Subject: Rail-mounted pollinating robot for strawberry houses

Hello,

We pollinate strawberries for growers under contract, and we build and repair our own field equipment. In winter no bees fly, and hand work with brushes is too slow. Please design a robot that runs on a short set of rails beside the plants and touches each open flower with a soft swab. We will build 10 a year.

The aisle is 800 mm wide, and only the part that reaches for the flowers may leave it. Pipes cross it at 1,050 mm. The track may be 2.5 m long. From one set-up the robot must serve at least 1 m of row, driving at 250 mm/s. Floors are uneven by up to 10 mm.

Flowers hang 280 to 400 mm above the floor, up to 550 mm from the aisle's middle. Leaves get in the way, so the swab must also come in from 30° to either side and 20° from above or below. A height change of 200 mm should take no more than 0.4 s.

We want to try picking tools later: the tool face is ISO 9409-1-25-4-M4, for 1.5 kg including the tool. Our software uses a stereo depth camera of 90 x 25 x 25 mm with two M3 threads 45 mm apart. Our 276 x 200 mm stacking box rides along, with 50 N in all.

It runs from a 48 V battery for 3 hours at 150 W. Two people carry it in, so robot and track together may weigh 65 kg. The air is damp, but nothing is sprayed or washed nearby. Staff must be able to stop it from its end and from the side away from the plants, and repair it on site with hand tools.

Aim for 12,000 euros in parts per robot, and 5,000 once for tooling. We have machining, sheet metal, welding, woodwork and printing in house, and suppliers for castings, mouldings, extrusions, coatings and electronics.

Regards

## Design

**What the aisle and the flowers ask**

The swab has to work from the aisle's edge, 400 mm from its middle, out to 550 mm. The worst load is 1.5 kg at full reach. I plan for 50 kg with the track, but the pieces add up to nearer 57 kg, an estimate to be weighed. I size with that: about 47 kg on the wheels and 10 kg of track.

**An arm that gravity doesn't load**

A straight cross slide would reach the flowers, but each step sideways would move the whole 47 kg cart. An upright jointed arm avoids that, but its shoulder must hold (1.5 x 0.4 + 1.8 x 0.3 + 2.2 x 0.13) x 9.81 = 14 N m all day. A SCARA arm turns about upright axes, so its joints only accelerate.

Two 200 mm links give 400 mm, and the tool adds 111 mm. With the shoulder 118 mm off the cart's middle, the tip reaches 629 mm. A flower straight ahead at the aisle's edge needs 129° at the elbow, which turns 135° each way.

**Lifting the whole arm**

A lifting spindle at the wrist would put its motor at full reach. I lift the arm on a column instead. About 9 kg moves, and holding it takes 88 N. Accelerating at 10 m/s² adds 90 N, plus the share of screw and rotor.

A 0.64 N m servo on a screw of 20 mm lead gives 2π x 0.64 / 0.02 x 0.9 = 181 N, and 540 N at its peak. At 3,000 rpm it runs at 1 m/s, so 200 mm takes 0.2 + 0.1 = 0.3 s. A 10 mm lead would need 0.4 s before any acceleration. The motor stands upright on the screw, which makes the robot 930 mm tall, so no side belt is needed. Its brake holds the arm.

Accelerating upward, the stretched arm loads the guides with about 45 N m. Over blocks 63 mm apart that is about 710 N, shared by two blocks of 5.35 kN each. The spine is stock flat bar with a milled tongue, which aligns both rails and both brackets.

**Turning the joints**

- **Shoulder:** the stretched arm has an inertia of about 0.44 kg m². The 80 to 1 strain wave unit gives 7.8 N m, enough for 180°/s in about 0.2 s.
- **Elbow:** it moves about 0.08 kg m² with 5.4 N m at 50 to 1.
- **Wrist:** a 0.13 N m servo and a 5 to 1 belt give about 0.6 N m, for a load close to the axis. The shaft runs in two 20 mm bearings.

Shoulder and elbow reducers are hollow and have their own output bearings. The bus cable passes through them, and frames milled from 6061 carry them.

**The last 100 mm**

Two 4 mm stainless rods carry the swab's head through 45 mm. A micro gear motor pushes with 10 N, but at 9 mm/s the full stroke takes 5 s. The arm therefore makes the approach, and the slide only finishes it. A small servo tilts the swab 25° each way. Its 0.02 N m is 0.3 N at the tip, 65 mm out, which is enough for a soft touch.

**Cart and track within 65 kg**

Frame, rails and ties take 15 m of section. In 30 x 30 x 2 steel tube that is 1.76 x 15 = 26 kg; in slotted aluminium profile, with rails that are closed on top, it is 0.9 x 10.6 + 1.2 x 4.4 = 15 kg. Steel would take the total to about 68 kg. Profile also needs no welding jig, and technicians can undo it.

The rear bay is the longest, because the box stands there. On its 310 mm span, 50 N bends the 1.9 mm deck by about 1.7 mm.

The wheels are turned acetal with moulded tyres between coned flanges, so a cart set down 5 mm aside slides into place. The feet level the rails by 8 mm each way.

**Driving and stopping on rubber**

With 5 kg in the box, rolling at 5% and accelerating at 1 m/s² need 26 + 52 = 78 N. The 2.7 N m gear motor, through a 2 to 1 belt and wheels of 57 mm radius, gives about 95 N, of which I count on 85, and 170 N at its peak. The belt pulls 2.7 / 0.0191 = 141 N of its 268 N. At the peak it pulls 170 x 57 / 38.2 = 254 N before losses, so the drive's torque limit has to be worked out with those included.

From 300 mm/s the cart should stop in 20 mm, which asks for a friction of about 0.5 under the rear wheels. At half that it needs 40 mm. The switches trip 45 mm before the end brackets.

**Power, stopping and moving leads**

A 48 V, 10 Ah pack holds 480 Wh. One stop button sits on the rear panel, the other on the column's far corner, 830 mm up. Both act through a two-channel safety relay: travel, lift and joints brake at once, and half a second later the contactor opens.

The arm's 5 mm bus bends at 38 mm in an energy chain. The tool's lead is a 610 mm outside loop, which needs 545 mm at most. Motors, reducers, guides, screw, converters, camera and box are bought.

**Ten a year without moulds**

The robot has a dozen different plastic covers. Moulds for them would far exceed 5,000 euros, so they are printed in nylon powder with mostly 2.5 to 3 mm walls. The tyre is the one piece that needs a mould. All profile and bar is stock, so no extrusion die is paid for.

Panels, floor and troughs are laser-cut 5052, and bends are kept to one or two. Brackets and frames are milled, with their fits bored in one clamping where they must agree.

**Putting it together and opening it again**

1. Build and level the track.
2. Build the cart frame with its axles, then the floor with its electrics, the travel drive, panels and wheels.
3. Build the column with guides, carriage and screw, then hang the forearm under the upper arm and both under the shoulder, threading the cable each time.
4. Bolt the arm to the cart, plug in the base's drawer, and fit the tool and the box.

Caps open over the elbow's and the wrist's boards, the shoulder's whole cover comes off, and the drawer brings out the lift's board. For a new travel belt, the rear hoods, a wheel and the keys come off and the axle is drawn aside by hand.

**Check against the brief**

- Aisle 800 mm: met, 706 mm over the ties' caps. Height 1,050 mm: met, 930 mm. Track 2.5 m: met, 2.21 m.
- Row of 1 m: met, 1,164 mm between switches. Speed 250 mm/s: met, 300 mm/s. Floor 10 mm: met, 16 mm in all.
- Flowers at 280 to 400 mm: met without the bellows and longer buffers. The level tip covers 203 to 443 mm, and the tool clears the wheel hoods from 250 mm. Tilted 20° up to the lowest flower, the swab's pivot is at 280 - 65 x sin 20° = 258 mm, still above that. Tilted 20° down onto the highest flower, the swab needs 400 + 65 x sin 20° = 422 mm, so the bellows and longer buffers together may take 21 mm at the top, and 40 mm in all to leave the 200 mm height change.
- Reach 550 mm: met, 629 mm. Approach of 30° and 20°: met by the wrist, which needs up to about 108° of its 150° for a flower straight ahead at the aisle's edge, and the 25° tilt.
- 200 mm in 0.4 s: 0.3 s worked out, to be tested with 1.5 kg.
- Camera: met, its holder takes 90 x 25 mm and two M3 screws 45 mm apart. Box: met, 276 x 200 mm on a deck of 460 x 310 mm, which 50 N bends by 1.7 mm. Tool face: met for the bolt circle, the 16 mm pilot, the 4 mm pin and the 31.5 mm rim. The flange is 36 mm across where it clamps the shaft, and a tool that centres on the rim wouldn't fit over that, so its last 10 mm are turned down. Payload 1.5 kg: covered by the drives, to be tested.
- Three hours: 480 / 150 = 3.2 h worked out, to be tested with the sensor on, since a full pack has little reserve. Mass 65 kg: 57 kg estimated, which leaves 8 kg for hooks, anchors, bellows and sensor, to be weighed.
- Damp air: to be tested once the boards have a protective coating, since the tool's board is open and bellows won't make the column's slots airtight.
- Stop from the far side: met, 830 mm up. From the end: missed, since the rear panel's button is only 157 mm up and ISO 13850 asks for at least 0.6 m; it must move up, onto a post. Repair with hand tools: met for boards and belts; pressed bearings need a press, so spare axle blocks, wrist spindles and ball screws come with theirs fitted.
- Parts at 12,000 euros and tooling at 5,000: not costed, so a priced parts list and a quote for the tyre's mould are needed before release. Printed covers and stock sections save tooling.

These weak spots remain, each with what it needs:

- The travel has no buffers, so a full-speed hit may crack an end cap or shift a bracket. The end brackets must get some.
- A full-speed blow on the lift's buffers would overload the shoulder's bearing. They must be softer and longer, and their force and the lift travel they cost have to be worked out.
- A finger can reach the screw through the slots. The shoulder's foot stays 25 mm below their tops at the upper switch, but only 10 mm at the buffer. The arm is unfenced, so people keep out while it runs. Bellows must close the slots, and a sensor that detects people must stop the arm through the safety relay. A kind that leaves don't trip has yet to be found, and what both cost in money, power and lift travel has to be worked out.
- The tall post stops the shoulder at -64°, and the camera at -58° when the arm is low. The tool's leads limit the wrist to 150° each way. The controller's limits keep the joints short of all three.
- Only weight holds the cart down. With the arm stretched out, a steady push of about 150 N toward the plants at the upper stop button's height could tip it. Hooks must hold the cart to the rails, and anchors the track to the floor, since hooks alone add only the track's 10 kg; their pull, and which anchors the growers' floors can hold, have to be worked out.

Holding the cart down and guarding the slots and the arm are still missed: the model that follows has no hooks, anchors, bellows or sensor. I won't release it until the cart is held down, the slots and the arm are guarded, and the buffers and the rear stop button are put right.

design.py (build123d, millimetres) builds the pieces and their assembly, and ends with product, the parts list, where each made piece names the folder of its shop programs. Its other words: bodies: what moves as one, the first standing still; joins: how the copies of a body hold; joints: a tree, each at 0 in the pose drawn; stops: copies that meet at the end of a range; couples: gears, screws, belts and cables; cables: drawn only; order: each copy with the way it comes from, and how far; show: about six seconds of the product at work; carries: the load of its use; yearly: how many are made in a year; spec: the ratings, loads, sizes and flows of such a product; drives: what moves each axis; tools: tool points with their payload. Part 1 of 5:

FILE: design.py
"""Rail-mounted strawberry robot: a cart on two rails, a SCARA arm on a lift column, and a pollinating tool."""

import functools
import math

from build123d import *


# ---- Slotted profile 30 x 30, slot 8, core for M8
PROFILE, PROFILE_R, CORE = 30, 2, 6.8
SLOT, LIP, SLOT_WIDE, SLOT_KNEE, SLOT_DEEP = 8.2, 2.1, 16.5, 5.3, 9
HALF, CORNER_HOLE, CORNER_HOLE_AT = PROFILE / 2, 4.2, 11.6
END_THREAD = 18  # M8 in the core
KEY_HOLE = 6  # a hexagon key reaches the screws in the slots through these
CAP_T, CAP_PIN = 3, 8
BRACKET, BRACKET_W, BRACKET_T, BRACKET_WEB = 28, 20, 4, 2.5

# ---- Track
RAIL_X, RAIL_TOP, RAIL_START = 297, 100, -704
FRONT_RAIL, REAR_RAIL = 1000, 1200
RAIL_JOINT = RAIL_START + FRONT_RAIL
RAIL_END = RAIL_JOINT + REAR_RAIL
RAIL_UNDER = RAIL_TOP - PROFILE
TIE = 700
END_TIES_Y, MID_TIES_Y = (RAIL_START + HALF, RAIL_END - HALF), (117, 596)
FRONT_FEET_Y, REAR_FEET_Y = (-630, -230), (355, 980, 1420)
FOOT_D, FOOT_H, FOOT_STEM = 44, 14, 85
STEM_HOLE, STEM_ROOM = 8.5, 23  # a stem rises into the rail, so that a foot levels by 8 each way
FOOT_PLATE_L, FOOT_PLATE_T = 60, 6.35
SPLICE, SPLICE_PITCH = 70, 40
TIE_SLEEVE = (5.3, 8, 11)  # stands on the slot's floor, so that the screw spares the lips
FLAG_W, FLAG_L, FLAG_T, FLAG_PITCH = 54, 60, 9.53, 40  # what the travel's two switches see

# ---- Cart frame
CART_W, CART_H, FRONT, REAR = 520, 130, -410, 470
TYRE_D, TYRE_T, TYRE_SQUASH, TYRE_STRETCH, RAIL_PLAY = 114.4, 6.2, 0.2, 0.3, 1
TYRE_RIBS, TYRE_RIB_D, TYRE_RIB_H = 8, 9.525, 2  # ribs in the tyre lie in flutes of the drum, so that it can't creep
TYRE_W = PROFILE + 2 * RAIL_PLAY
AXLE_Z = RAIL_TOP + TYRE_D / 2 - TYRE_SQUASH
UNDER, DECK = AXLE_Z - CART_H / 2, AXLE_Z + CART_H / 2
BEAM_X, LOW_Z, TOP_Z = CART_W / 2 - HALF, UNDER + HALF, DECK - HALF
CROSS_BEAM, UPRIGHT = CART_W - 2 * PROFILE, CART_H - 2 * PROFILE
BAY_Y = 115
FRAMES_Y = (FRONT + HALF, -BAY_Y, BAY_Y, REAR - HALF)
BAYS = [b - a - PROFILE for a, b in zip(FRAMES_Y, FRAMES_Y[1:])]
AXLES_Y = (FRONT + 105, REAR - 105)
PANEL_T, PANEL_PLAY, PANEL_EDGE, PANEL_PITCH = 1.9, 1, 12.5, 47
CLEAT_L, CLEAT_W, CLEAT_T, CLEAT_BACK, CLEAT_HEAD, CLEAT_RIB, CLEAT_PLAY = 18, 20, 4, 3, 15, 2, 0.2  # the panel holder for slot 8
REAR_CLEATS_X = (-120, 0, 105, 175)  # the rear panel is also screwed along both long edges, on each side of its buttons
DECK_SCREW_X, DECK_REST_X, MID_DECK_X = CROSS_BEAM / 2 - PANEL_EDGE, 80, 88
FLOOR_T, FLOOR_EDGE = 2.66, 4
FLOOR_SCREWS_Y = (-350, -60, 160, 410)
CART_FEET_Y, CART_FOOT = (-260, 320), (20, 14, 5)  # off its track the cart stands on these: diameter, height, stud
TRAVEL_RANGE = (END_TIES_Y[0] + HALF + CAP_T - FRONT, END_TIES_Y[1] - HALF - CAP_T - REAR)
HANDLE_X, HANDLE_PITCH, HANDLE_H, HANDLE_D, HANDLE_FOOT_T, HANDLE_SCREW = 120, 120, 44, 10, 5, 11
BIN_L, BIN_W, BIN_H, BIN_Y, BIN_WALL, BIN_RIB_X = 276, 200, 104, 332, 2, 78
BIN_LUGS, BIN_LUG_Z, BIN_LUG_H = [(-26, 10), (66, 18)], 15, 8  # middle and width of the two lugs that hold a label card

# ---- Wheels and hoods
AXLE_D, AXLE_END, AXLE_CHAMFER = 20, 299, 0.3  # weight and belt tilt it by 4 minutes at most in its bearings
AXLE_KEY, MOTOR_KEY, KEY_L = (6, 3.5), (4, 2.5), 20  # DIN 6885 A: width, and depth in the shaft
BLOCK_L, BLOCK_T, BLOCK_BORE, BLOCK_THREAD = 44, 24, 29, 12
WHEEL_X, FLANGE_D = 268, 130
CONE_HIGH, CONE_WIDE = 6, 4  # both flanges are coned, so that a cart set down 5 aside slides onto its tyres
WHEEL_HUB, WHEEL_DISH_D, WHEEL_HOLE, WHEEL_HOLE_R, RIM_T, RIM_SCREW_R = 30.7, 78, 18, 27, 6.35, 45
WHEEL_BORE, WHEEL_WASHER = 20.1, (5.3, 30, 1.5)  # the washer seats on the axle, and leaves the wheel 0.3 of float
FLANGE_T = RAIL_X - WHEEL_X - TYRE_W / 2
WHEEL_W = FLANGE_T + TYRE_W
WHEEL_KEY_X = WHEEL_X + 16
SPACER_D, SPACER_BORE, SPACER_L = 23.5, 20.2, WHEEL_X - BEAM_X - BLOCK_T / 2
HOOD_R, HOOD_DROP, HOOD_HEM, HOOD_W, HOOD_WALL, LEAF_T = 96, 13, 24, 83, 3, 5
HOOD_SCREW, HOOD_HEEL = 55, UPRIGHT / 2  # the back wall reaches down to the top beam's lower edge, and bears on both sides of its slot
LEAF_EDGE = [(0, 42), (24, 25), (18, 53), (51, 25), (50, 42), (86, 24)]  # from the middle outward: across, above the axle
BERRY_EDGE, BERRY_T = [(55, -75), (72, -27), (82, 18), (82, 90)], 5

# ---- Posts and camera
POST_X, TALL_POST, SHORT_POST = 103, 409, 310
RUNGS_Z = (317, 457)
CAMERA_Z, CAMERA_Y, CAMERA_BAR, CLIP_Z = 383, -208, 157, 279
HOLDER_L, HOLDER_H, HOLDER_T, HOLDER_PITCH, HOLDER_BACK = 170, 32, 27, 138, 3
CAMERA_L, CAMERA_H, CAMERA_PITCH = 90, 25, 45

# ---- Travel drive and electrics under the deck
TRAVEL_TEETH, TRAVEL_PITCH, TRAVEL_C, TRAVEL_BELT_W = (24, 48), 5, 82.8, 15  # HTD 5M belt of 350: it bears 268 N, and pulls 141 at the rated torque and 255 at the peak
BELT_X, TRAVEL_Z = 208, 125
TRAVEL_Y = AXLES_Y[1] - math.sqrt(TRAVEL_C**2 - (AXLE_Z - TRAVEL_Z) ** 2)
TRAVEL_FACE_X, TRAVEL_PCD, TRAVEL_BOSS, TRAVEL_SHAFT, TRAVEL_SHAFT_L, TRAVEL_KEY_AT = 194, 35, 25, 12, 30, 18
ANGLE_T, ANGLE_W, ANGLE_FOOT, ANGLE_TOP, ANGLE_SLOT, ANGLE_SCREWS = 2.66, 84, 46, 26, 9.5, [(x, y) for x in (-14, -36) for y in (-31, 31)]  # beside the gearbox
# size, middle and screw pitch of each unit on the floor
BATTERY, COMPUTER = ((270, 125, 65), (0, -208), 220), ((117, 112, 52), (152, 0), 85)
CONVERTER_24, CONVERTER_12 = ((110, 78, 36), (-150, 190), 80), ((110, 78, 36), (-150, 290), 80)
CONTACTOR, FUSE_BOX = ((60, 45, 55), (-10, 408), 44), ((100, 40, 32), (0, 170), 80)
CHARGE_FUSE = ((50, 24, 22), (-185, -200), 30)
SAFETY_RELAY, SHUNT_48, SHUNT_24 = ((90, 45, 40), (80, 408), 66), ((110, 60, 30), (-155, 395), 80), ((80, 44, 30), (0, 226), 56)
UNITS = {"Battery": BATTERY, "Computer": COMPUTER, "Converter 24 V": CONVERTER_24, "Converter 12 V": CONVERTER_12, "Contactor": CONTACTOR, "Fuse box": FUSE_BOX,
         "Charge fuse": CHARGE_FUSE, "Safety relay": SAFETY_RELAY, "Brake shunt 48 V": SHUNT_48, "Brake shunt 24 V": SHUNT_24}
TRAVEL_BOARD, SWITCH_L, SWITCH_NUT, SWITCH_LEAD = (150, 195), 50, 6, 45  # a switch trips this far before the stop brackets; the cart brakes in 20
HOME_SWITCH = (-30, MID_TIES_Y[0] + HALF - TRAVEL_RANGE[0] - SWITCH_LEAD)  # each switch has a lane and a flag of its own
LIMIT_SWITCH = (40, MID_TIES_Y[1] - HALF - TRAVEL_RANGE[1] + SWITCH_LEAD)
SWITCH_TOP = UNDER - FLOOR_T - SWITCH_NUT + SWITCH_L
LANE_Z, LANES_X = 176, {"charge": -146, "battery": -116, "stop": -84, "arm": -54, "limit": 30, "logic": 60, "travel": 123}  # where cables pass the bulkheads
FRONT_LANES = ("charge", "battery", "limit")
GROMMET, LOOP_GROMMET = (12, 8, 2), (14, 8.8, 2.5)  # hole, bore, wall
GUARD_ENDS, GUARD_GAP, GUARD_LIP, GUARD_SKIRT, GUARD_LEG, GUARD_FOOT = (-180, 140), 4, 12, 27, 26, 17  # the roof over the rear axle, on which the leads are tied
GUARD_LANES = {"charge": -150, "battery": -110, "main": -80, "converter": -55, "arm": -31, "pole 1": 9, "pole 2": 27, "stop": 45, "relay": 63, "travel": 116}
FLOOR_CLIPS = [(150, AXLES_Y[0] - 25), (150, AXLES_Y[0] + 25)]  # they keep the limit switch's lead on the floor under the front axle
TIE_LOOP, TIE_STRAP, TIE_HEAD, TIE_HOLE = 7.5, (1, 2.5), (3.5, 4.5), 3.2  # a cable tie through two holes in a sheet
STOP_X, RESET_X, MAIN_X, CHARGE_X, STOP_HOLE, MAIN_HOLE, CHARGE_HOLE = 140, 60, -90, -150, 22.3, 12.2, 16.2

# ---- Arm base and column; x from the column's axis
COLUMN_X = -14
BASE_PLATE_W, BASE_PLATE_L, BASE_PLATE_T, BASE_PLATE_R, BASE_PLATE_X, BASE_BOLT_X = 160, 250, 13, 14, 7, 55
BASE_W, BASE_L, BASE_H, BASE_R = 146, 200, 65, 25
BASE_WALL, BASE_ROOF, BASE_ROOM_R, BASE_SCREW = 6, 8, 40, (60.5, 87.5)
BASE_Z = DECK + BASE_PLATE_T
COLLAR_Z, COLLAR_H = BASE_Z + BASE_H, 14
COLUMN_Z = COLLAR_Z + COLLAR_H
GRILLE_W, GRILLE_H, GRILLE_Z, FAN, FAN_PITCH, FAN_BORE = 54, 54, 30, 50, 40, 46
# The back plate is bent into a drawer with the board, controller and cell; it lies in a channel of the base plate, 57 under the roof at the board
DRAWER_L, DRAWER_W, DRAWER_R, DRAWER_SUNK, DRAWER_PLAY, DRAWER_LEDGE, CLINCH_POST = 136, 130, 8, 10, 1, 16, 8
DRAWER_Z = BASE_Z - DRAWER_SUNK
BACK_PLATE, BACK_Z, BACK_SCREWS, BACK_THREAD = (154, 60), 31, (70.5, 21), 12  # the drawer's face, and its middle above the base plate
LIFT_BOARD, CONTROLLER, ENCODER_CELL, CELL_AT = (10, -27), ((96, 48, 30), (12, 38), 70), ((60, 22, 20), (0, 0), 36), (-54, -25)  # the cell lies across
ARM_SOCKET_D, ARM_SOCKET_Z, ARM_SOCKETS = 20, 37, {"data": -10, "stop": 20, "power": 50}
WELL_X, WELL_W, WELL_L, WELL_DEEP, MILL_R = -14.5, 39, 94, 10, 6.5  # takes the buffer, and the guide blocks when it gives
COLUMN_W, COLUMN_L, COLUMN_R, WALL, FIT = 132, 144, 50, 2.5, 0.35
COLUMN_TOP, COLUMN_SLANT, CAP_H, CAP_INSETS, CAP_SPIGOT = 893.5, 8, 31, (4.5, 25), 22
MOUTH, MOUTH_R, SEAM_Z, SLOT_TOP, STRIP, STRIP_X = 46, 22, 844, 661, 26, 63
SLOT_R, STRIP_RAMP, COLLAR_RECESS = 8, 10, 1
COVER_GROOVES = [(15, 49, 12), (19.5, 45, 8)]  # each follows the cover's top and its mouth: how far under the top, how far forward, and its corner's radius
VENT_Z, VENT_H, VENT_START, VENT_RIB, VENT_RIBS_Y = 13, 3, 20, 3, (-37, 0, 37)  # the slot round the cap's front
TOP_STOP_Z, TOP_STOP_ANGLE, TOP_STOP_PAD = 830, 135, (34, 0.5, 5.5)  # the stop button on the column's far corner; its pad's diameter, rise and thickness
COVER_SCREWS_Z, COVER_SCREW_ANGLE, COLLAR_SCREW_X = (456, 605, 754), 12, 14
CAP_SCREW_Y, CAP_SCREW_Z = 12, 892
SPINE_L, SPINE_BAR, SPINE_FACE, SPINE_WEB = 476, (25.4, 76.2), -36, 10  # flat bar 1 x 3 inch; the web is what stays under the heads of the brackets' screws
CLIP_REACH, CLIP_TAB, CLIP_BORE = 9, 2, 6
STRIP_BAR, STRIP_FOOT = (5, 40), 6
SPINE_SCREWS = [(-50, s * y) for y in (7.5, 32.5) for s in (-1, 1)]
SPINE_DOWELS, CARRIAGE_DOWELS_Y = [(-50, -20), (-50, 20)], (-17, 17)
BUS_PORT, CABLE_PORT_D, LEAD_PORT, LEAD_PORT_SIZE = (-5, 52), 22, (26, -49), (38, 18)  # the lift motor's plug passes the long port
GUIDE_Y, GUIDE_L, GUIDE_PITCH, GUIDE_BAR, GUIDE_H, BLOCK_PITCH = 26, 390, 60, 12.5, 24, 26  # low profile rail 15 with short blocks
GUIDE_Z = COLUMN_Z + 1 + GUIDE_L / 2
GUIDE_SCREWS_Z = [GUIDE_Z + k * GUIDE_PITCH for k in range(-3, 4)]
TONGUE_W, TONGUE_H, NOTCH_DEEP = 2 * GUIDE_Y - 15, 2, 9  # the spine's tongue is the datum of both rails and both brackets
SPINE_BACK, SPINE_FLANK = SPINE_FACE + TONGUE_H - SPINE_BAR[0], SPINE_BAR[1] / 2
# The lift works between its two switches. From 1 m/s the drive stops it in 14 downward and 10.5 upward, short of the buffers, which end its range.
LIFT_RANGE, LIFT_TRIPS, BUFFER, BUFFER_X = (-40, 235), (-20, 220), (20, 25, 6), -6  # the buffer's diameter, height and stud
LIFT_SWITCH, LIFT_SWITCH_EYE, LIFT_SWITCH_HOLES = (28, 12, 10), 8, (-10, 0)  # each sees the sled's flank
# A bent trough on each flank of the spine carries the cover, and the energy chain or the switches and the fixed leads
TROUGH_ENDS, TROUGH_REAR, TROUGH_BACK, TROUGH_Y, TROUGH_FRONT = (315, 768), -57, -40, 60, {1: 0, -1: 33}  # the chain's side is +y
TROUGH_SCREW_X, TROUGH_SCREWS_Z = -51, (350, 545, 745)
BUS_LANE, THIN_LANE, MOTOR_LANE, BUS_TIES_Z, LEAD_TIES_Z = -17, 8, 24, (360, 425), (370, 485, 600, 740)
CHAIN_W, CHAIN_H, CHAIN_ROOM, CHAIN_R, CHAIN_LINKS, CHAIN_PITCH = 12, 10, 7, 38, 16, 16.7  # energy chain; it bends the 5 mm bus at 7.6 diameters
CHAIN_Y, CHAIN_FIXED_Z, CHAIN_MOVING_Z, CHAIN_END_L, CHAIN_TONGUE, CHAIN_SCREWS = 51, 540, 444, 14, (2.5, 20), (-19, -29)
CHAIN_ANGLE, CHAIN_ANGLE_T, CHAIN_ANGLE_L, CHAIN_ANGLE_HOLES = 25, 5, 28, [(9.5, 6), (17, 6)]  # stock angle 25 x 25 x 5 on the carriage
SCREW_X, SCREW_L, SCREW_LEAD, NUT_D, NUT_PCD = 21, 400, 20, 32, 42  # ball screw 16 x 20
NUT_SCREWS = [(SCREW_X + NUT_PCD / 2 * math.cos(math.radians(a)), NUT_PCD / 2 * math.sin(math.radians(a))) for a in (60, 120, 240, 300)]
SHELF_END, SHELF_W, THRUST_W, SHELF_SCREW_Y = 53, 92, 76, 29
THRUST_T, MOTOR_SHELF_T, LIFT_MOTOR_Z, LIFT_PILOT, LIFT_PCD = 22, 14, 787, 50, 70  # servo flange 60
THRUST_TOP = COLUMN_Z + SCREW_L + 16
THRUST_PROUD, FOOT_FLOAT = 0.2, 1  # the retainer clamps the outer rings; the foot bearing slides in a deeper seat
SCREW_Z = COLUMN_Z + THRUST_PROUD
RETAINER_D, RETAINER_BORE, RETAINER_PCD, RETAINER_T = 50, 24, 38, 3.04
LUG, LUG_T, PEG_X = (44, 38), 4, 58

# ---- Carriage and links
SHOULDER_X, LINK = 132, 200
SHOULDER_ANGLE, ELBOW_ANGLE, WRIST_ANGLE, TILT_ANGLE = 13, -34, 21, 7
SHOULDER_RANGE, ELBOW_RANGE, WRIST_RANGE, TILT_RANGE, PROBE_STROKE = 85, 135, 360, 25, 45
SHOULDER_R, ELBOW_R, FORE_R = 46, 40, 33
CARRIAGE_Z, CARRIAGE_T, CARRIAGE_STEP, FRAME_T = 383, 24, 88, 10
WINDOW_X, WINDOW_W, CARRIAGE_BOLTS_Y, HOUSING_SCREW_X, NOSE_SCREW_X = 60, 17, (-37, -26, 26, 37), 79, 120
SLED_X, SLED_T, SLED_W, BLOCKS_Z, BLOCK_W = SPINE_FACE + GUIDE_H, 10, 96, (377, 440), 34
SLED_Z = COLUMN_Z - WELL_DEEP + BUFFER[1] - LIFT_RANGE[0]
SLED_H = THRUST_TOP - THRUST_T - BUFFER[1] - LIFT_RANGE[1] - SLED_Z
LIFT_SWITCHES_Z = (SLED_Z + LIFT_TRIPS[0] - LIFT_SWITCH_EYE, SLED_Z + SLED_H + LIFT_TRIPS[1] - LIFT_SWITCH_EYE)
HOUSING_Z, HOUSING_H, HOUSING_GAP = 382, 166, 1.5
# The shoulder's tower stands a finger's gap of 25 (ISO 13854) off the column's slots; only its low foot reaches the column, and stays 25 under the slots' tops
FINGER_GAP, HOUSING_FOOT, KEEL_R = 25, 33.5, 30  # the keel stands before the strip, round the drive board's tail
UPPER_Z, UPPER_T, UPPER_H = 348, 32, 145
UPPER_TOWER = [(UPPER_T, 68), (43, 53), (60, 46), (UPPER_H + 1, 35)]  # height, and how far the tower's rear axis lies behind the joint; the first three make its blend
FORE_Z, FORE_T, FORE_H = 291, 54, 176
FORE_TOWER = [(FORE_T, 71), (58, 65.5), (64, 63), (FORE_H + 1, 46)]
ROOF_KNEE, ROOF_SLOPE, GROOVES, GROOVE_W, GROOVE_DEEP = -18, 9, (5, 10, 15), 1.6, 0.7
UPPER_SCREWS_X, UPPER_SCREW_Z, FORE_SCREWS_X, FORE_SCREW_Z = (55, 176), 6, (43, 119), 6
SEAM_DROP, CAP_SKIRT = GROOVES[-1] + GROOVE_W, 14  # a tower's cap parts from it in the lowest groove
TOWER_SCREWS_X, TOWER_SCREW_DROP = (LINK - 28, LINK - 6), 8  # on the far flank
HATCH_X, HATCH_Z, HATCH_W, HATCH_H, HATCH_T, PORT_Z, NUB_Z, NOTCH_Z = 195, 81, 22, 66, 1.5, 67, 60, 110
PLUG_X, PLUG_HOLE, PLUG_HEAD, MOUNT_X, MOUNT = 76, 10, (13, 9), 125, (24, 12, 10)  # a red plug and a black mount under the upper arm
HUB_R, HUB_WEB, HUB_ROOM, RIB_H, RIB_END, RIB_GAP = 37, 8, 44, 24, 145, 70
WAY_W, WAY_END, WAY_H = 14, 44, 21  # the cable's way out of the hub
DISC_R, DISC_T, DISC_SCREW_Y = 44, 11, 32
FORE_FRAME_Z, FORE_FRAME_T, FORE_HUB_R, FORE_WINDOW = 330, 12, 26, (54, 119, 20)
BELLY_POSTS = [(x, y) for x in (30, 104) for y in (-22, 22)]
STOP_R, STOP_PIN, STOP_PIN_L, STOP_W, STOP_DEEP, STOP_REACH, STOP_BOSS_R = 32, 5, 20, 6, 4.5, 4, 7
STOP_OVER, STOP_PAD_ARC = 5, 10  # degrees beyond the range to the pad, and on to the groove's end

# ---- Shoulder and elbow drive: hollow strain wave unit 14 under a frameless motor 50 x 8; heights from the unit's seat
GEAR_OD, GEAR_FLANGE, GEAR_PCD, GEAR_BODY, GEAR_DEPTH = 74, 7, 64, 54, 26
GEAR_OUT, GEAR_OUT_D, GEAR_OUT_PCD, GEAR_PILOT = 19, 45, 34, 23
GEAR_IN, GEAR_IN_D, GEAR_IN_PCD, GEAR_SHAFT, GEAR_BORE = 32.5, 27, 20.5, 18, 14
CAN_D, CAN_FLANGE, CAN_H, CAN_ROOF, CAN_NECK, CAN_LEAD_Z = 58, 8, 58, 6, 36, 49
STATOR_D, STATOR_Z, STATOR_H, ROTOR_BORE, GLUE_GAP = 50, 38, 8, 26, 0.05
ROTOR_HUB_L, ROTOR_FOOT_D, ROTOR_PILOT, ROTOR_SCREW_HOLE = 31, 31, 3, 3.2
ROTOR_H, RING_SPACER, ENCODER_RING = STATOR_H + 4, (ROTOR_BORE, 30, 11), (ROTOR_BORE, 34, 4)  # stacked on the hub's shoulder in this order
LINER_D, LINER_WALL, LINER_L, LINER_LIP, LINER_BUSH, READER_EAR, STANDOFF_L = 12, 1, 105, 1.5, 7.5, 2, 15
BOARD_NOSE, BOARD_TAIL, BOARD_L, BOARD_HOLE, BOARD_PCD, BOARD_T = 28, 24, 34, 14, 44, 2
BOARD_SCREWS = [(BOARD_PCD / 2 * math.cos(math.radians(a)), BOARD_PCD / 2 * math.sin(math.radians(a))) for a in (0, 120, 240)]
SOCKETS = {"bus 1": (-28, 18), "bus 2": (-28, -18), "motor": (-51, 0), "encoder": (4, 21), "tool": (17, 11)}

# ---- Drive board of lift and travel
HEAVY_L, HEAVY_W, HEAVY_PITCH = 100, 72, (90, 62)
HEAVY_SOCKETS = {"motor": (-41, 0), "supply": (22, -27), "bus": (45, -16), "run": (45, -4), "encoder": (45, 9), "brake": (12, 30), "home": (24, 31), "limit": (34, 31)}
HEAVY_PEGS = [(HEAVY_SOCKETS["supply"][0] + side * 6.17, HEAVY_SOCKETS["supply"][1] + 3.175) for side in (-1, 1)]  # the two 3 mm pegs of a Mega-Fit socket

# ---- Wrist
WRIST_TEETH, WRIST_PITCH, WRIST_C, WRIST_BELT_Z = (16, 80), 2, 58.4, 319  # GT2 belt of 220, 6.2 teeth in mesh
WRIST_BELT_W = 15
NEMA17_PITCH, NEMA17_PILOT = 31, 22
WRIST_FLOAT, WRIST_WASHER = 1, (3.2, 9, 0.8)  # the motor shifts in its holes to tighten the belt
CARTRIDGE_D, CARTRIDGE_H, CARTRIDGE_LIP, CARTRIDGE_NECK, BEARING_SUNK, WRIST_POST = 52, 36, 3, 29, 2, 40
WRIST_D, WRIST_BORE, WRIST_COLLAR_D, WRIST_COLLAR_L, WRIST_Z, WRIST_L = 20, 12, 23, 12, 280, 99
FORE_FRAME_TOP = FORE_FRAME_Z + FORE_FRAME_T
LOW_BEARING_Z, HIGH_BEARING_Z = FORE_FRAME_TOP - BEARING_SUNK, FORE_FRAME_TOP + CARTRIDGE_H - CARTRIDGE_LIP - 7
SLEEVE_D, SLEEVE_BORE, SLEEVE_L = 31.8, 28, HIGH_BEARING_Z - LOW_BEARING_Z - 7
TOOL_FLANGE_D, TOOL_FLANGE_Z, TOOL_FLANGE_H, TOOL_SET_Z, FLAT = 36, 270, 28, 285, 0.8
TOOL_PCD, TOOL_RIM, TOOL_PILOT, TOOL_PILOT_DEEP, TOOL_THREAD = 25, (31.5, 10), 16, 4, 7  # tool face to ISO 9409-1-25-4-M4, with its 4 mm pin; the rim's diameter and height
TOOL_SET_ANGLE, WRIST_PULLEY_SET_Z = -40, 306.5

# ---- Tool; x from the wrist axis, heights from the guide rods
ROD_Z, ROD_Y, ROD_D, ROD_ENDS = 224, 9.5, 4, (-114, 36)
TOOL_W, TOOL_TOP_W, TOOL_LOW, TOOL_KNEE, TOOL_TOP, TOOL_RAKE = 56, 36, -8, 19, 42, 7
TOOL_REAR, TOOL_STEP, TOOL_FRONT, NOSE_END, NOSE_TOP, NOSE_INSET = -80, -54, 25, 36, 33, 2
NECK_D, NECK_TOP = 40, 54
NOSE_HOLES, NOSE_HOLE = (20, 2), (2.5, 6)  # across and height; diameter and depth
SHELF_REAR, SHELF_Z, SHELF_T = -128, 8, 3
TOOL_BOARD_X, TOOL_BOARD_L, TOOL_BOARD_W, TOOL_BOARD_PITCH, TOOL_BOARD_Z = -104, 44, 50, (35, 41), 14
TOOL_SOCKETS = {"supply": (-10, 12), "bus": (2, 18), "slide": (16, -8), "servo": (16, 4)}  # from the board's middle
TAIL_X, TAIL_L, HEAD_W, HEAD_REAR, HEAD_END, HEAD_LOW, HEAD_TOP = -115, 13, 28, 24, 57, -11, 22
PIVOT_X, PIVOT_Z, YOKE_T, YOKE_H, YOKE_SCREW_X, YOKE_END, PROBE_SET_X, PROBE_D, PROBE_TIP = 46, -1, 3, 10, 22, 37, 32, 2, 65
ROD_SEAT, ROD_RUN, PRINT_PLAY, TAIL_LOW = 4.1, 4.2, 0.6, -9  # the rods' bores are drilled
BUD_D, BUD_L, BUD_TIP = 3.2, 10, 1.5  # the swab's cotton
TOOL_CLIP = (-107, 36)  # holds both leads, on an ear at the shelf's far edge
SERVO = (8.6, 18, 20)  # sub-micro servo
SPLINE_D, SPLINE_ROOT, SPLINE_TEETH, SPLINE_Z, SPLINE_L = 4, 3.6, 21, 2, 5.5  # its output, from the case
HORN_D, HORN_ARM, HORN_TIP, HORN_T, HORN_PLAY = 7, 12, 4, 1.5, 0.15  # its horn lies in a pocket of the yoke
LID_SCREWS, LID_T, GUIDE_WALL = [(-42, 20), (8, -20)], 2, 6

# ---- Standard parts
# Every screw in metal goes in with medium thread locker
PITCH = {1.6: 0.35, 2: 0.4, 3: 0.5, 4: 0.7, 5: 0.8, 6: 1, 8: 1.25}
CLEAR = {1.6: 1.8, 2: 2.4, 3: 3.4, 4: 4.5, 5: 5.5, 6: 6.6, 8: 9}
TAP_DRILL = {3: 2.5, 4: 3.3, 5: 4.2, 6: 5, 8: 6.8}
CAP_HEAD = {1.6: (3, 1.5), 2: (3.8, 1.5), 3: (5.5, 2.5), 4: (7, 3), 5: (8.5, 4), 6: (10, 5)}  # head diameter, key
CLINCH_HOLE = {3: 4.2, 4: 5.4}
BUTTON_KEY = {3: 2, 4: 2.5, 5: 3, 8: 5}
LEAD_IN, SEAT_PRESS, SPIGOT_PLAY = 0.5, 0.02, 0.03  # a seat's chamfer; how far it lies under a bearing's ring, or over a bought spigot
SHAFT_PRESS = 0.01  # a ground shaft in a bearing, k5
SHAFT_PUSH, SEAT_PLAY = 0.01, 0.02  # a bearing is pressed on one ring at most; the other takes a shaft h5 or a seat H7
DOWEL, DOWEL_L, DOWEL_HOLE = 4, 12, 8  # pressed halfway into one piece, and a push fit in the other
B6000, B6001, B6804 = (10, 26, 8), (12, 28, 8), (20, 32, 7)  # bore, outside, width

UP, DOWN, PX, NX, PY, NY = (0, 0, 1), (0, 0, -1), (1, 0, 0), (-1, 0, 0), (0, 1, 0), (0, -1, 0)
ON = (Align.CENTER, Align.CENTER, Align.MIN)
BELOW = (Align.CENTER, Align.CENTER, Align.MAX)
CUT = Mode.SUBTRACT


# ================================================================ Features
def at(origin, z=UP, x=None):
    """A place whose z axis points along z."""
    return Plane(origin=origin, z_dir=z, x_dir=x or (PY if abs(tuple(z)[0]) > 0.999 else Vector(PX) - Vector(z).normalized() * Vector(z).normalized().X)).location


def polar(r, count, start=0):
    return [(r * math.cos(math.radians(start + k * 360 / count)), r * math.sin(math.radians(start + k * 360 / count))) for k in range(count)]


def corners(x, y):
    return [(a * x, b * y) for a in (-1, 1) for b in (-1, 1)]


def rod(d, z0, z1, mode=Mode.ADD):
    with Locations((0, 0, z0)):
        Cylinder(d / 2, z1 - z0, align=ON, mode=mode)


def slab(x0, x1, y0, y1, z0, z1, mode=Mode.ADD):
    with Locations(((x0 + x1) / 2, (y0 + y1) / 2, z0)):
        Box(x1 - x0, y1 - y0, z1 - z0, align=ON, mode=mode)


def bore(d, depth):
    rod(d, -depth, 0, CUT)


def seat(d, depth):
    """A bore with a lead-in."""
    bore(d, depth)
    Cone(d / 2 - 1, d / 2 + LEAD_IN, 1 + LEAD_IN, align=BELOW, mode=CUT)


def tapped(d, depth):
    """A blind metric thread, drilled three pitches deeper."""
    bore(d, depth)
    bore(TAP_DRILL[d], depth + 3 * PITCH[d])


def sunk(d, depth):
    """The seat and hole of a countersunk screw."""
    with Locations((0, 0, -0.62 * d)):
        Cone(d / 2, 1.12 * d + 0.5, 0.62 * d + 0.5, align=ON, mode=CUT)
    bore(CLEAR[d], depth)


def turned(points, mode=Mode.ADD):
    """Revolves an outline of (radius, height) about z."""
    with BuildSketch(Plane.XZ) as outline:
        Polygon(*points, align=None)
    revolve(outline.sketch, Axis.Z, mode=mode)


def dowel_hole(pressed):
    bore(DOWEL - SEAT_PRESS if pressed else DOWEL + SEAT_PLAY, DOWEL_HOLE)


def hull(x0, r0, x1, r1, z=0):
    """Two circles on the x axis and the tangents between them."""
    lean = math.asin((r0 - r1) / (x1 - x0))
    a, b = (x0 + r0 * math.sin(lean), r0 * math.cos(lean)), (x1 + r1 * math.sin(lean), r1 * math.cos(lean))
    with BuildSketch(Plane.XY.offset(z)) as outline:
        with BuildLine():
            ThreePointArc(a, (x0 - r0, 0), (a[0], -a[1]))
            Line((a[0], -a[1]), (b[0], -b[1]))
            ThreePointArc((b[0], -b[1]), (x1 + r1, 0), b)
            Line(b, a)
        make_face()
    return outline.sketch


def plate(w, h, t, r, holes):
    """A flat piece with round corners and holes (x, y, diameter)."""
    with BuildPart() as part:
        with BuildSketch():
            RectangleRounded(w, h, r)
            for x, y, d in holes:
                with Locations((x, y)):
                    Circle(d / 2, mode=CUT)
        extrude(amount=t)
    return part.part


def ring(d0, d1, h):
    with BuildPart() as part:
        rod(d1, 0, h)
        rod(d0, 0, h, CUT)
    return part.part


def hexagon(af, z0, z1, mode=Mode.ADD):
    with BuildSketch(Plane.XY.offset(z0)) as outline:
        RegularPolygon(af / 2, 6, major_radius=False)
    extrude(outline.sketch, z1 - z0, mode=mode)


# ================================================================ Fasteners and bearings
def shank(d, length):
    return [(0, -length), (0.38 * d, -length), (d / 2, 0.12 * d - length)]


def make_cap_screw(d, length):
    head, key = CAP_HEAD[d]
    with BuildPart() as part:
        turned([*shank(d, length), (d / 2, 0), (head / 2, 0), (head / 2, 0.9 * d), (0.45 * head, d), (0, d)])
        hexagon(key, 0.45 * d, d, CUT)
    return part.part


def make_button_screw(d, length):
    r, h = {3: 5.7, 4: 7.6, 5: 9.5, 8: 14}[d] / 2, 0.55 * d
    with BuildPart() as part:
        with BuildSketch(Plane.XZ):
            with BuildLine():
                Polyline((0.42 * r, h), (0, h), *shank(d, length), (d / 2, 0), (r, 0), (r, 0.15 * h))
                ThreePointArc((r, 0.15 * h), (0.77 * r, 0.66 * h), (0.42 * r, h))
            make_face()
        revolve(axis=Axis.Z)
        hexagon(BUTTON_KEY[d], 0.4 * h, h, CUT)
    return part.part


def make_sunk_screw(d, length):
    with BuildPart() as part:
        turned([*shank(d, length), (d / 2, -0.62 * d), (1.12 * d, 0), (0, 0)])
        hexagon(BUTTON_KEY[d], -0.44 * d, 0, CUT)
    return part.part


def make_set_screw(d, length):
    with BuildPart() as part:
        turned([*shank(d, length), (d / 2, 0), (0, 0)])
        hexagon(d / 2, -0.39 * length, 0, CUT)
    return part.part


def make_tapping_screw(d, length):
    with BuildPart() as part:
        turned([(0, -length), (0.1 * d, -length), (d / 2, 0.8 * d - length), (d / 2, 0), (0.95 * d, 0), (0.95 * d, 0.48 * d), (0.62 * d, 0.83 * d), (0, 0.83 * d)])
        with Locations(Pos(0, 0, 0.83 * d), Pos(0, 0, 0.83 * d) * Rot(0, 0, 90)):
            Box(d, 0.2 * d, 0.9 * d, mode=CUT)
    return part.part


def make_nut(d, af, h):
    with BuildPart() as part:
        hexagon(af, 0, h)
        turned([(d / 2, 0), (af / 2, 0), (0.58 * af, 0.06 * af), (0.58 * af, h - 0.06 * af), (af / 2, h), (d / 2, h)], Mode.INTERSECT)
    return part.part


def make_standoff(length):
    with BuildPart() as part:
        hexagon(5.5, 0, length)
        rod(3, -6, 0)
        rod(3, length - 6, length, CUT)
    return part.part


def make_pin(d, length):
    with BuildPart() as part:
        rod(d, 0, length)
        chamfer(part.edges().filter_by(GeomType.CIRCLE), 0.1 * d)
    return part.part


def make_insert(d, length):
    with BuildPart() as part:
        rod(d + 1, -length, 0)
        rod(d, -length, 0, CUT)
    return part.part


def make_clinch_nut(d):
    body, height = {3: (6.3, 1.5), 4: (7.9, 2)}[d]
    with BuildPart() as part:
        rod(body, 0, height)
        rod(CLINCH_HOLE[d], -0.9, 0)
        rod(d, -0.9, height, CUT)
    return part.part


def make_lock_nut():
    """Its nose bears on the inner ring alone; a nylon ring locks it."""
    with BuildPart() as part:
        turned([(6, 0), (8.4, 0), (10.5, 1.5), (10.5, 7.6), (6, 7.6)])
        with PolarLocations(10.5, 4):
            Box(3, 3, 7.6, align=ON, mode=CUT)
    return part.part


def make_grommet(hole, inside, wall):
    """The wall's outer face lies at z = 0."""
    with BuildPart() as part:
        rod(hole + 4, 0, 2)
        rod(hole + 4, -wall - 2, -wall)
        fillet(part.edges().filter_by(GeomType.CIRCLE), 0.8)
        rod(hole, -wall, 0)
        rod(inside, -wall - 2, 2, CUT)
        fillet(part.edges(Select.LAST).filter_by(GeomType.CIRCLE), 0.4)
    return part.part


def make_p_clip():
    """Its screw stands at the origin, and the cable runs along y."""
    with BuildPart() as part:
        slab(-4, CLIP_REACH, -4, 4, 0, CLIP_TAB)
        with Locations(at((CLIP_REACH, 0, CLIP_BORE / 2 + 1), PY)):
            rod(CLIP_BORE + 2, -4, 4)
            rod(CLIP_BORE, -4, 4, CUT)
        rod(3.2, 0, CLIP_TAB, CUT)
    return part.part


def make_cable_tie():
    """Closed round a sheet whose face is z = 0, and round the cables that run on it along y."""
    strap, width = TIE_STRAP
    with BuildPart() as part:
        with BuildSketch(Plane.XZ):
            for grow, mode in ((strap, Mode.ADD), (0, CUT)):
                with Locations((0, TIE_LOOP / 2)):
                    Circle(TIE_LOOP / 2 + grow, mode=mode)
                    Rectangle(TIE_LOOP + 2 * grow, TIE_LOOP / 2 + PANEL_T + grow, align=(Align.CENTER, Align.MAX), mode=mode)
        extrude(amount=width / 2, both=True)
        slab(TIE_LOOP / 2 + strap / 2, TIE_LOOP / 2 + strap + TIE_HEAD[0], -TIE_HEAD[1] / 2, TIE_HEAD[1] / 2, 0, TIE_LOOP / 2)
    return part.part


TIE_HOLES = [(s * (TIE_LOOP + TIE_STRAP[0]) / 2, 0) for s in (-1, 1)]


def make_clinch_standoff():
    """Its head lies flush in the sheet"""
    return ring(3, CLINCH_HOLE[3], CLINCH_POST)


def make_inner_ring(size):
    d, outside, width = size
    return ring(d, d + 0.32 * (outside - d), width)


def make_outer_ring(size):
    d, outside, width = size
    with BuildPart() as part:
        rod(outside, 0, width)
        chamfer(part.edges().filter_by(GeomType.CIRCLE), 0.3)
        rod(d + 0.32 * (outside - d) + 0.6, 0, width, CUT)
    return part.part


def nut_section():
    with BuildSketch(Plane.YZ) as section:
        Polygon((-8, 0), (-8, -2.4), (-6.2, -4.2), (6.2, -4.2), (8, -2.4), (8, 0), align=None)
    return section.sketch


def make_hammer_nut(d):
    with BuildPart() as part:
        extrude(nut_section(), 3.9, both=True)
        for length, amount, mode in ((16, -4.2, Mode.INTERSECT), (7.8, 1.6, Mode.ADD)):
            with BuildSketch() as plan:
                Rectangle(7.8, length)
                fillet([v for v in plan.vertices() if v.X * v.Y > 0], 3.5)  # two corners are round, so that it turns one way
            extrude(amount=amount, mode=mode)
        rod(d, -5, 2, CUT)
    return part.part


def make_slide_nut(length, d, holes):
    with BuildPart() as part:
        extrude(nut_section(), length / 2, both=True)
        slab(-length / 2, length / 2, -3.9, 3.9, 0, 1.6)
        with Locations(*[(x, 0, 2) for x in holes]):
            bore(d, 7)
    return part.part


def make_corner_bracket():
    with BuildPart() as part:
        with BuildSketch(Plane.XZ):
            Polygon((0, 0), (BRACKET, 0), (BRACKET, BRACKET_T), (BRACKET_T, BRACKET), (0, BRACKET), align=None)
        extrude(amount=BRACKET_W / 2, both=True)
        slab(BRACKET_T, BRACKET, BRACKET_WEB - BRACKET_W / 2, BRACKET_W / 2 - BRACKET_WEB, BRACKET_T, BRACKET, CUT)
        with Locations((HALF, 0, BRACKET_T), at((BRACKET_T, 0, HALF), PX)):
            bore(CLEAR[5], BRACKET_T)
    return part.part


def make_end_cap():
    with BuildPart() as part:
        add(plate(PROFILE, PROFILE, CAP_T, PROFILE_R, []))
        fillet(part.edges().group_by(Axis.Z)[-1], 1)
        rod(CORE + 0.08, -CAP_PIN, 0)
    return part.part


def make_key(key):
    with BuildPart() as part:
        with BuildSketch():
            SlotOverall(KEY_L, key[0])
        extrude(amount=key[0])
    return part.part


def keyway_top(d, key):
    return d / 2 + key[0] - key[1] + 0.3


def pitch_radius(teeth, pitch):
    return teeth * pitch / 2 / math.pi


LAND, BACK = {2: 0.254, 5: 0.572}, {2: 0.376, 5: 1.168}  # a belt's faces inside and outside its pitch line


def make_pulley(teeth, pitch, hole, face, hub_d, hub_l, flange_d=0, set_screw=0, key=None):
    """The teeth are centred on z = 0, the hub lies below them."""
    r, rim = pitch_radius(teeth, pitch) - LAND[pitch], 1 if flange_d else 0
    with BuildPart() as part:
        with BuildSketch():
            Circle(r)
            with PolarLocations(r - 0.1 * pitch, teeth):
                Circle(0.29 * pitch, mode=CUT)
        extrude(amount=face / 2, both=True)
        if flange_d:
            with Locations((0, 0, (face + rim) / 2), (0, 0, -(face + rim) / 2)):
                Cylinder(flange_d / 2, rim)
        rod(hub_d, -face / 2 - rim - hub_l, -face / 2 - rim)
        rod(hole, -30, 30, CUT)
        if key:
            slab(0, keyway_top(hole, key), -key[0] / 2, key[0] / 2, -30, 30, CUT)
        with Locations(at((0, hub_d / 2, -face / 2 - rim - hub_l / 2), PY)):
            bore(set_screw, hub_d / 2)
    return part.part


def make_belt(teeth, pitch, centres, width):
    small, large = (pitch_radius(n, pitch) for n in teeth)
    with BuildPart() as part:
        extrude(hull(0, small + BACK[pitch], centres, large + BACK[pitch]), width / 2, both=True)
        extrude(hull(0, small - LAND[pitch], centres, large - LAND[pitch]), width / 2, both=True, mode=CUT)
    return part.part


def make_d_shaft(d, flat, z0, z1, cut):
    with BuildPart() as part:
        rod(d, z0, z1)
        slab(-d, d, flat - d / 2, d, z1 - cut, z1, CUT)
    return part.part


# ================================================================ Profiles: each lies along z from 0
@functools.cache
def profile_section(sides=(0, 90, 180, 270)):
    floor = SLOT_WIDE / 2 - SLOT_DEEP + SLOT_KNEE
    flank = [(HALF + 1, SLOT / 2), (HALF - LIP, SLOT / 2), (HALF - LIP, SLOT_WIDE / 2), (HALF - SLOT_KNEE, SLOT_WIDE / 2), (HALF - SLOT_DEEP, floor)]
    with BuildSketch() as section:
        RectangleRounded(PROFILE, PROFILE, PROFILE_R)
        Circle(CORE / 2, mode=CUT)
        with Locations(*corners(CORNER_HOLE_AT, CORNER_HOLE_AT)):
            Circle(CORNER_HOLE / 2, mode=CUT)
        with Locations(*[Rot(0, 0, a) for a in sides]):
            Polygon(*flank, *[(x, -y) for x, y in flank[::-1]], align=None, mode=CUT)
    return section.sketch


RAIL_SIDES = (0, 90, 180)  # the running face has no slot
# Each length of profile: length, tapped ends, and cross holes (place, way, diameter)
BEAM_HOLES = [(y - FRONT, way, KEY_HOLE) for y in FRAMES_Y for way in (PX, PY)] + [(y - FRONT, PY, KEY_HOLE) for y in AXLES_Y]
LENGTHS = {
    "front_rail": (FRONT_RAIL, 0, []),
    "rear_rail": (REAR_RAIL, 0, []),
    "tie": (TIE, 0, [(TIE / 2 + s * RAIL_X, PY, CLEAR[5]) for s in (-1, 1)]),
    "low_beam": (REAR - FRONT, 0, BEAM_HOLES),
    "top_beam": (REAR - FRONT, 0, BEAM_HOLES + [(y + s * HOOD_SCREW - FRONT, PX, CLEAR[4]) for y in AXLES_Y for s in (-1, 1)]),
    "cross_beam": (CROSS_BEAM, 2, []),
    "post_beam": (CROSS_BEAM, 2, [(CROSS_BEAM / 2 + s * POST_X, PY, KEY_HOLE) for s in (-1, 1)]),
    "upright": (UPRIGHT, 2, []),
    "tall_post": (TALL_POST, 1, [(CAMERA_Z - DECK, PY, KEY_HOLE)]),
    "short_post": (SHORT_POST, 1, [(z - DECK, PY, KEY_HOLE) for z in RUNGS_Z]),
    "rung": (2 * BAY_Y - PROFILE, 2, []),
    "camera_bar": (CAMERA_BAR, 1, []),
}


STEMS = {"front_rail": [y - RAIL_START for y in FRONT_FEET_Y], "rear_rail": [y - RAIL_JOINT for y in REAR_FEET_Y]}


def cut_profile(name, sides=(0, 90, 180, 270)):
    length, ends, holes = LENGTHS[name]
    with BuildPart() as part:
        extrude(profile_section(sides), length)
        for end in [at((0, 0, 0), DOWN), at((0, 0, length))][:ends]:
            with Locations(end):
                bore(8, END_THREAD)
        for z, way, d in holes:
            with Locations(at(Vector(0, 0, z) + Vector(way) * HALF, way)):
                bore(d, PROFILE)
        for z in STEMS.get(name, []):
            with Locations(at((0, HALF, z), PY)):
                bore(STEM_HOLE, STEM_ROOM)
    return part.part


def make_front_rail():
    return cut_profile("front_rail", RAIL_SIDES)


def make_rear_rail():
    return cut_profile("rear_rail", RAIL_SIDES)


def make_tie():
    return cut_profile("tie")


def make_low_beam():
    return cut_profile("low_beam")


def make_top_beam():
    return cut_profile("top_beam")


def make_cross_beam():
    return cut_profile("cross_beam")


def make_post_beam():
    return cut_profile("post_beam")


def make_upright():
    return cut_profile("upright")


def make_tall_post():
    return cut_profile("tall_post")


def make_short_post():
    return cut_profile("short_post")


def make_rung():
    return cut_profile("rung")


def make_camera_bar():
    return cut_profile("camera_bar")


CLEAT_TOP = HALF - PANEL_T


def make_panel_holder():
    """It clips into a slot, and carries a panel flush with the frame; x leaves the profile's face, y points to the panel."""
    neck, under = SLOT / 2 - CLEAT_PLAY, CLEAT_TOP - CLEAT_T
    hook = [(0, neck), (-LIP, neck), (-LIP, CLEAT_HEAD / 2), (-SLOT_KNEE, CLEAT_HEAD / 2)]
    with BuildPart() as part:
        with BuildSketch():
            Polygon((0, -CLEAT_HEAD / 2), (CLEAT_BACK, -CLEAT_HEAD / 2), (CLEAT_W, under), (CLEAT_W, CLEAT_TOP), (0, CLEAT_TOP), *hook, *[(x, -y) for x, y in hook[::-1]], align=None)
        extrude(amount=CLEAT_L / 2, both=True)
        slab(CLEAT_BACK, CLEAT_W, -HALF, under, CLEAT_RIB - CLEAT_L / 2, CLEAT_L / 2 - CLEAT_RIB, CUT)
        with Locations(at((PANEL_EDGE, CLEAT_TOP, 0), PY)):
            bore(4, CLEAT_T)
    return part.part


# ================================================================ Track
def make_foot():
    with BuildPart() as part:
        with BuildSketch(Plane.XZ):
            with BuildLine():
                Polyline((7, FOOT_H), (0, FOOT_H), (0, 0), (FOOT_D / 2, 0), (FOOT_D / 2, 2), (FOOT_D / 2 - 4, 3))
                ThreePointArc((FOOT_D / 2 - 4, 3), (14, 10), (7, FOOT_H))
            make_face()
        revolve(axis=Axis.Z)
        hexagon(13, FOOT_H, FOOT_H + 6)
        rod(8, FOOT_H, FOOT_STEM)
    return part.part


def make_foot_plate():
    return plate(PROFILE, FOOT_PLATE_L, FOOT_PLATE_T, 2, [(0, 0, CLEAR[8])])


FLAG_SCREWS = [(-FLAG_PITCH / 2, 0), (FLAG_PITCH / 2, 0)]


def make_flag():
    """Its screws stand on the x axis, and it reaches over its tie toward +y."""
    with BuildPart() as part:
        with Locations((0, FLAG_L / 2 - HALF)):
            add(plate(FLAG_W, FLAG_L, FLAG_T, 4, []))
        with Locations(*FLAG_SCREWS):
            rod(CLEAR[5], 0, FLAG_T, CUT)
    return part.part


# ================================================================ Panels, floor and deck fittings
def panel_screws(width):
    return corners(width / 2 - PANEL_EDGE, PANEL_PITCH / 2)

def panel(width, more=()):
    return plate(width - PANEL_PLAY, UPRIGHT - PANEL_PLAY, PANEL_T, 1, [(x, y, CLEAR[4]) for x, y in panel_screws(width)] + list(more))


def bay_middle(k):
    return (FRAMES_Y[k] + FRAMES_Y[k + 1]) / 2


def make_front_panel():
    return panel(CROSS_BEAM)


REAR_EDGE_SCREWS = [(-x, s * (UPRIGHT / 2 - PANEL_EDGE)) for x in REAR_CLEATS_X for s in (-1, 1)]


def make_rear_panel():
    devices = [(-STOP_X, 0, STOP_HOLE), (-RESET_X, 0, CHARGE_HOLE), (-MAIN_X, 0, MAIN_HOLE), (-CHARGE_X, 0, CHARGE_HOLE)]
    return panel(CROSS_BEAM, devices + [(x, y, CLEAR[4]) for x, y in REAR_EDGE_SCREWS])


def make_bulkhead():
    """Shuts the travel drive off from the open middle bay"""
    return panel(CROSS_BEAM, [(x, LANE_Z - AXLE_Z, GROMMET[0]) for x in LANES_X.values()])


def make_front_bulkhead():
    """Shuts the battery off from the open middle bay"""
    return panel(CROSS_BEAM, [(-LANES_X[name], LANE_Z - AXLE_Z, GROMMET[0]) for name in FRONT_LANES])


def make_front_side_panel():
    return panel(BAYS[0], [(AXLES_Y[0] - bay_middle(0), 0, SPACER_D + 4)])


def make_mid_side_panel():
    return panel(BAYS[1])


def make_rear_side_panel():
    return panel(BAYS[2], [(AXLES_Y[1] - bay_middle(2), 0, SPACER_D + 4)])


DECK_WIDTHS = (CROSS_BEAM, CROSS_BEAM / 2 - MID_DECK_X, CROSS_BEAM)
WIDE_DECK_CLEATS = [s * x for x in (DECK_SCREW_X, DECK_REST_X) for s in (-1, 1)]  # a wide deck also rests on four holders without screws
DECK_CLEATS_X = (WIDE_DECK_CLEATS, [MID_DECK_X + PANEL_EDGE, DECK_SCREW_X], WIDE_DECK_CLEATS)


def deck_screws(k):
    return corners(DECK_WIDTHS[k] / 2 - PANEL_EDGE, BAYS[k] / 2 - PANEL_EDGE)


def deck(k):
    return plate(DECK_WIDTHS[k] - PANEL_PLAY, BAYS[k] - PANEL_PLAY, PANEL_T, 1, [(x, y, CLEAR[4]) for x, y in deck_screws(k)])


def make_front_deck():
    return deck(0)


def make_mid_deck():
    return deck(1)


def make_rear_deck():
    return deck(2)


def unit_screws(unit):
    _, (x, y), pitch = unit
    return [(x - pitch / 2, y), (x + pitch / 2, y)]


FLOOR_Y = (FRONT + REAR) / 2
FLOOR_SCREWS = [(s * BEAM_X, y) for s in (-1, 1) for y in FLOOR_SCREWS_Y]
CART_FEET = [(s * BEAM_X, y) for s in (-1, 1) for y in CART_FEET_Y]
HEAVY_SCREWS = corners(HEAVY_PITCH[0] / 2, HEAVY_PITCH[1] / 2)
GUARD_WALL, GUARD_TOP = -AXLE_D / 2 - GUARD_GAP - PANEL_T, AXLE_Z - UNDER + AXLE_D / 2 + GUARD_GAP + PANEL_T  # its outer faces, from the axle and above the floor
GUARD_SCREWS = [(x, GUARD_WALL - GUARD_FOOT + 6) for x in (GUARD_ENDS[0] + GUARD_LEG / 2, GUARD_ENDS[1] - GUARD_LEG / 2)]
FLOOR_NUTS = [(TRAVEL_FACE_X + x, TRAVEL_Y + y, 4) for x, y in ANGLE_SCREWS] + [(x, AXLES_Y[1] + y, 4) for x, y in GUARD_SCREWS]
FLOOR_NUTS += [(TRAVEL_BOARD[0] + x, TRAVEL_BOARD[1] + y, 3) for x, y in HEAVY_SCREWS] + [(x, y, 3) for x, y in FLOOR_CLIPS]


def make_floor():
    holes = [(x, y, CLEAR[5]) for x, y in FLOOR_SCREWS + CART_FEET] + [(x, y, CLEAR[4]) for unit in UNITS.values() for x, y in unit_screws(unit)]
    holes += [(x, y, CLINCH_HOLE[d]) for x, y, d in FLOOR_NUTS] + [(*HOME_SWITCH, 12.2), (*LIMIT_SWITCH, 12.2)]
    return plate(CART_W - 2 * FLOOR_EDGE, REAR - FRONT - 2 * FLOOR_EDGE, FLOOR_T, 5, [(x, y - FLOOR_Y, d) for x, y, d in holes])


def make_handle():
    x, top = HANDLE_PITCH / 2, HANDLE_H - HANDLE_D / 2
    with BuildPart() as part:
        with BuildLine(Plane.XZ):
            FilletPolyline((-x, 1), (-x, top), (x, top), (x, 1), radius=13)
        with BuildSketch(Plane.XY.offset(1)):
            with Locations((-x, 0)):
                Circle(HANDLE_D / 2)
        sweep()
        with BuildSketch():
            with Locations((-x - 4, 0), (x + 4, 0)):
                SlotOverall(30, 17)
        extrude(amount=HANDLE_FOOT_T)
        with Locations(*[(s * (x + HANDLE_SCREW), 0, HANDLE_FOOT_T) for s in (-1, 1)]):
            sunk(5, HANDLE_FOOT_T)
    return part.part


def make_bin():
    with BuildPart() as part:
        for z0, z1, grow in ((0, BIN_H, -10), (6, 11, 2), (BIN_H - 8, BIN_H, 2)):  # wall, stacking skirt, rim
            with BuildSketch(Plane.XY.offset(z0)):
                RectangleRounded(BIN_L + grow, BIN_W + grow, 24 + grow / 2)
            extrude(amount=z1 - z0)
        with Locations((-BIN_RIB_X, 0, 6), (BIN_RIB_X, 0, 6)):
            Box(2, BIN_W, BIN_H - 6, align=ON)
        with Locations((0, -BIN_W / 4, 6), (0, BIN_W / 4, 6)):
            Box(BIN_L, 2, BIN_H - 6, align=ON)
        for x, width in BIN_LUGS:
            with Locations((x, 0, BIN_LUG_Z)):
                Box(width, BIN_W - 5, BIN_LUG_H, align=ON)
        with BuildSketch(Plane.XY.offset(BIN_WALL)):
            RectangleRounded(BIN_L - 10 - 2 * BIN_WALL, BIN_W - 10 - 2 * BIN_WALL, 19 - BIN_WALL)
        extrude(amount=BIN_H, mode=CUT)
    return part.part


def make_camera_holder():
    with BuildPart() as part:
        with BuildSketch():
            SlotOverall(HOLDER_L, HOLDER_H)
        extrude(amount=HOLDER_T)
        fillet(part.edges().group_by(Axis.Z)[-1], 1.5)
        with BuildSketch(Plane.XY.offset(HOLDER_BACK)):
            SlotOverall(CAMERA_L + 0.6, CAMERA_H + 0.6)
        extrude(amount=HOLDER_T, mode=CUT)
        slab(CAMERA_L / 2 - 10, CAMERA_L / 2 + 14, -HOLDER_H, 5, HOLDER_BACK + 2, HOLDER_T - 8, CUT)  # room for the USB plug
        with Locations(*[(s * HOLDER_PITCH / 2, 0, HOLDER_T) for s in (-1, 1)]):
            bore(10, HOLDER_T - BRACKET_T)
            bore(CLEAR[5], HOLDER_T)
        with Locations(*[at((s * CAMERA_PITCH / 2, 0, 0), DOWN) for s in (-1, 1)]):
            sunk(3, HOLDER_BACK)
    return part.part


def make_camera():
    with BuildPart() as part:
        with BuildSketch():
            SlotOverall(CAMERA_L, CAMERA_H)
        extrude(amount=CAMERA_H)
        with BuildSketch(Plane.XY.offset(CAMERA_H - 1)):
            SlotOverall(CAMERA_L - 5, CAMERA_H - 5)
        extrude(amount=1, mode=CUT)
        with Locations(*[at((s * CAMERA_PITCH / 2, 0, 0), DOWN) for s in (-1, 1)]):
            bore(3, 4)
    return part.part


def make_camera_face():
    return plate(CAMERA_L - 5, CAMERA_H - 5, 1, CAMERA_H / 2 - 2.6, [(-33, 0, 9), (-15, 0, 13), (17, 0, 10), (33, 0, 8)])


def make_cable_clip():
    with BuildPart() as part:
        with BuildSketch():
            SlotOverall(28, 20)
        extrude(amount=8)
        fillet(part.edges().group_by(Axis.Z)[-1], 2.5)
        slab(-14, 14, -2.5, 2.5, 1, 5.6, CUT)
        slab(-3.9, 3.9, -3.9, 3.9, -LIP, 0)
        rod(7.8, -LIP - 2, -LIP)
        with BuildSketch(Plane.XY.offset(-LIP)):
            SlotOverall(15, 7.8, rotation=90)
        extrude(amount=-2)
    return part.part


# ================================================================ Wheels and hoods
def make_bearing_block():
    with BuildPart() as part:
        slab(-BLOCK_L / 2, BLOCK_L / 2, -UPRIGHT / 2, UPRIGHT / 2, -BLOCK_T, 0)
        seat(B6804[1] - SEAT_PRESS, B6804[2])
        bore(BLOCK_BORE, BLOCK_T)
        with Locations(*[at((0, s * UPRIGHT / 2, -BLOCK_T / 2), (0, s, 0)) for s in (-1, 1)]):
            tapped(8, BLOCK_THREAD)
    return part.part


PULLEY_KEY_X = BELT_X - 4
AXLE_KEYS = {"front_axle": [-WHEEL_KEY_X, WHEEL_KEY_X], "rear_axle": [-WHEEL_KEY_X, PULLEY_KEY_X, WHEEL_KEY_X]}
AXLE_KEY_Z = AXLE_D / 2 - AXLE_KEY[1]
AXLE_THREAD = 12


def axle(name):
    with BuildPart() as part:
        Cylinder((AXLE_D - SHAFT_PUSH) / 2, 2 * AXLE_END, rotation=(0, 90, 0))
        chamfer(part.edges().filter_by(GeomType.CIRCLE), AXLE_CHAMFER)
        with Locations(*[(x, 0, AXLE_KEY_Z) for x in AXLE_KEYS[name]]):
            add(make_key(AXLE_KEY), mode=CUT)
        with Locations(at((AXLE_END, 0, 0), PX), at((-AXLE_END, 0, 0), NX)):
            tapped(5, AXLE_THREAD)
    return part.part


def make_front_axle():
    return axle("front_axle")


def make_rear_axle():
    return axle("rear_axle")


def make_wheel_spacer():
    return ring(SPACER_BORE, SPACER_D, SPACER_L)
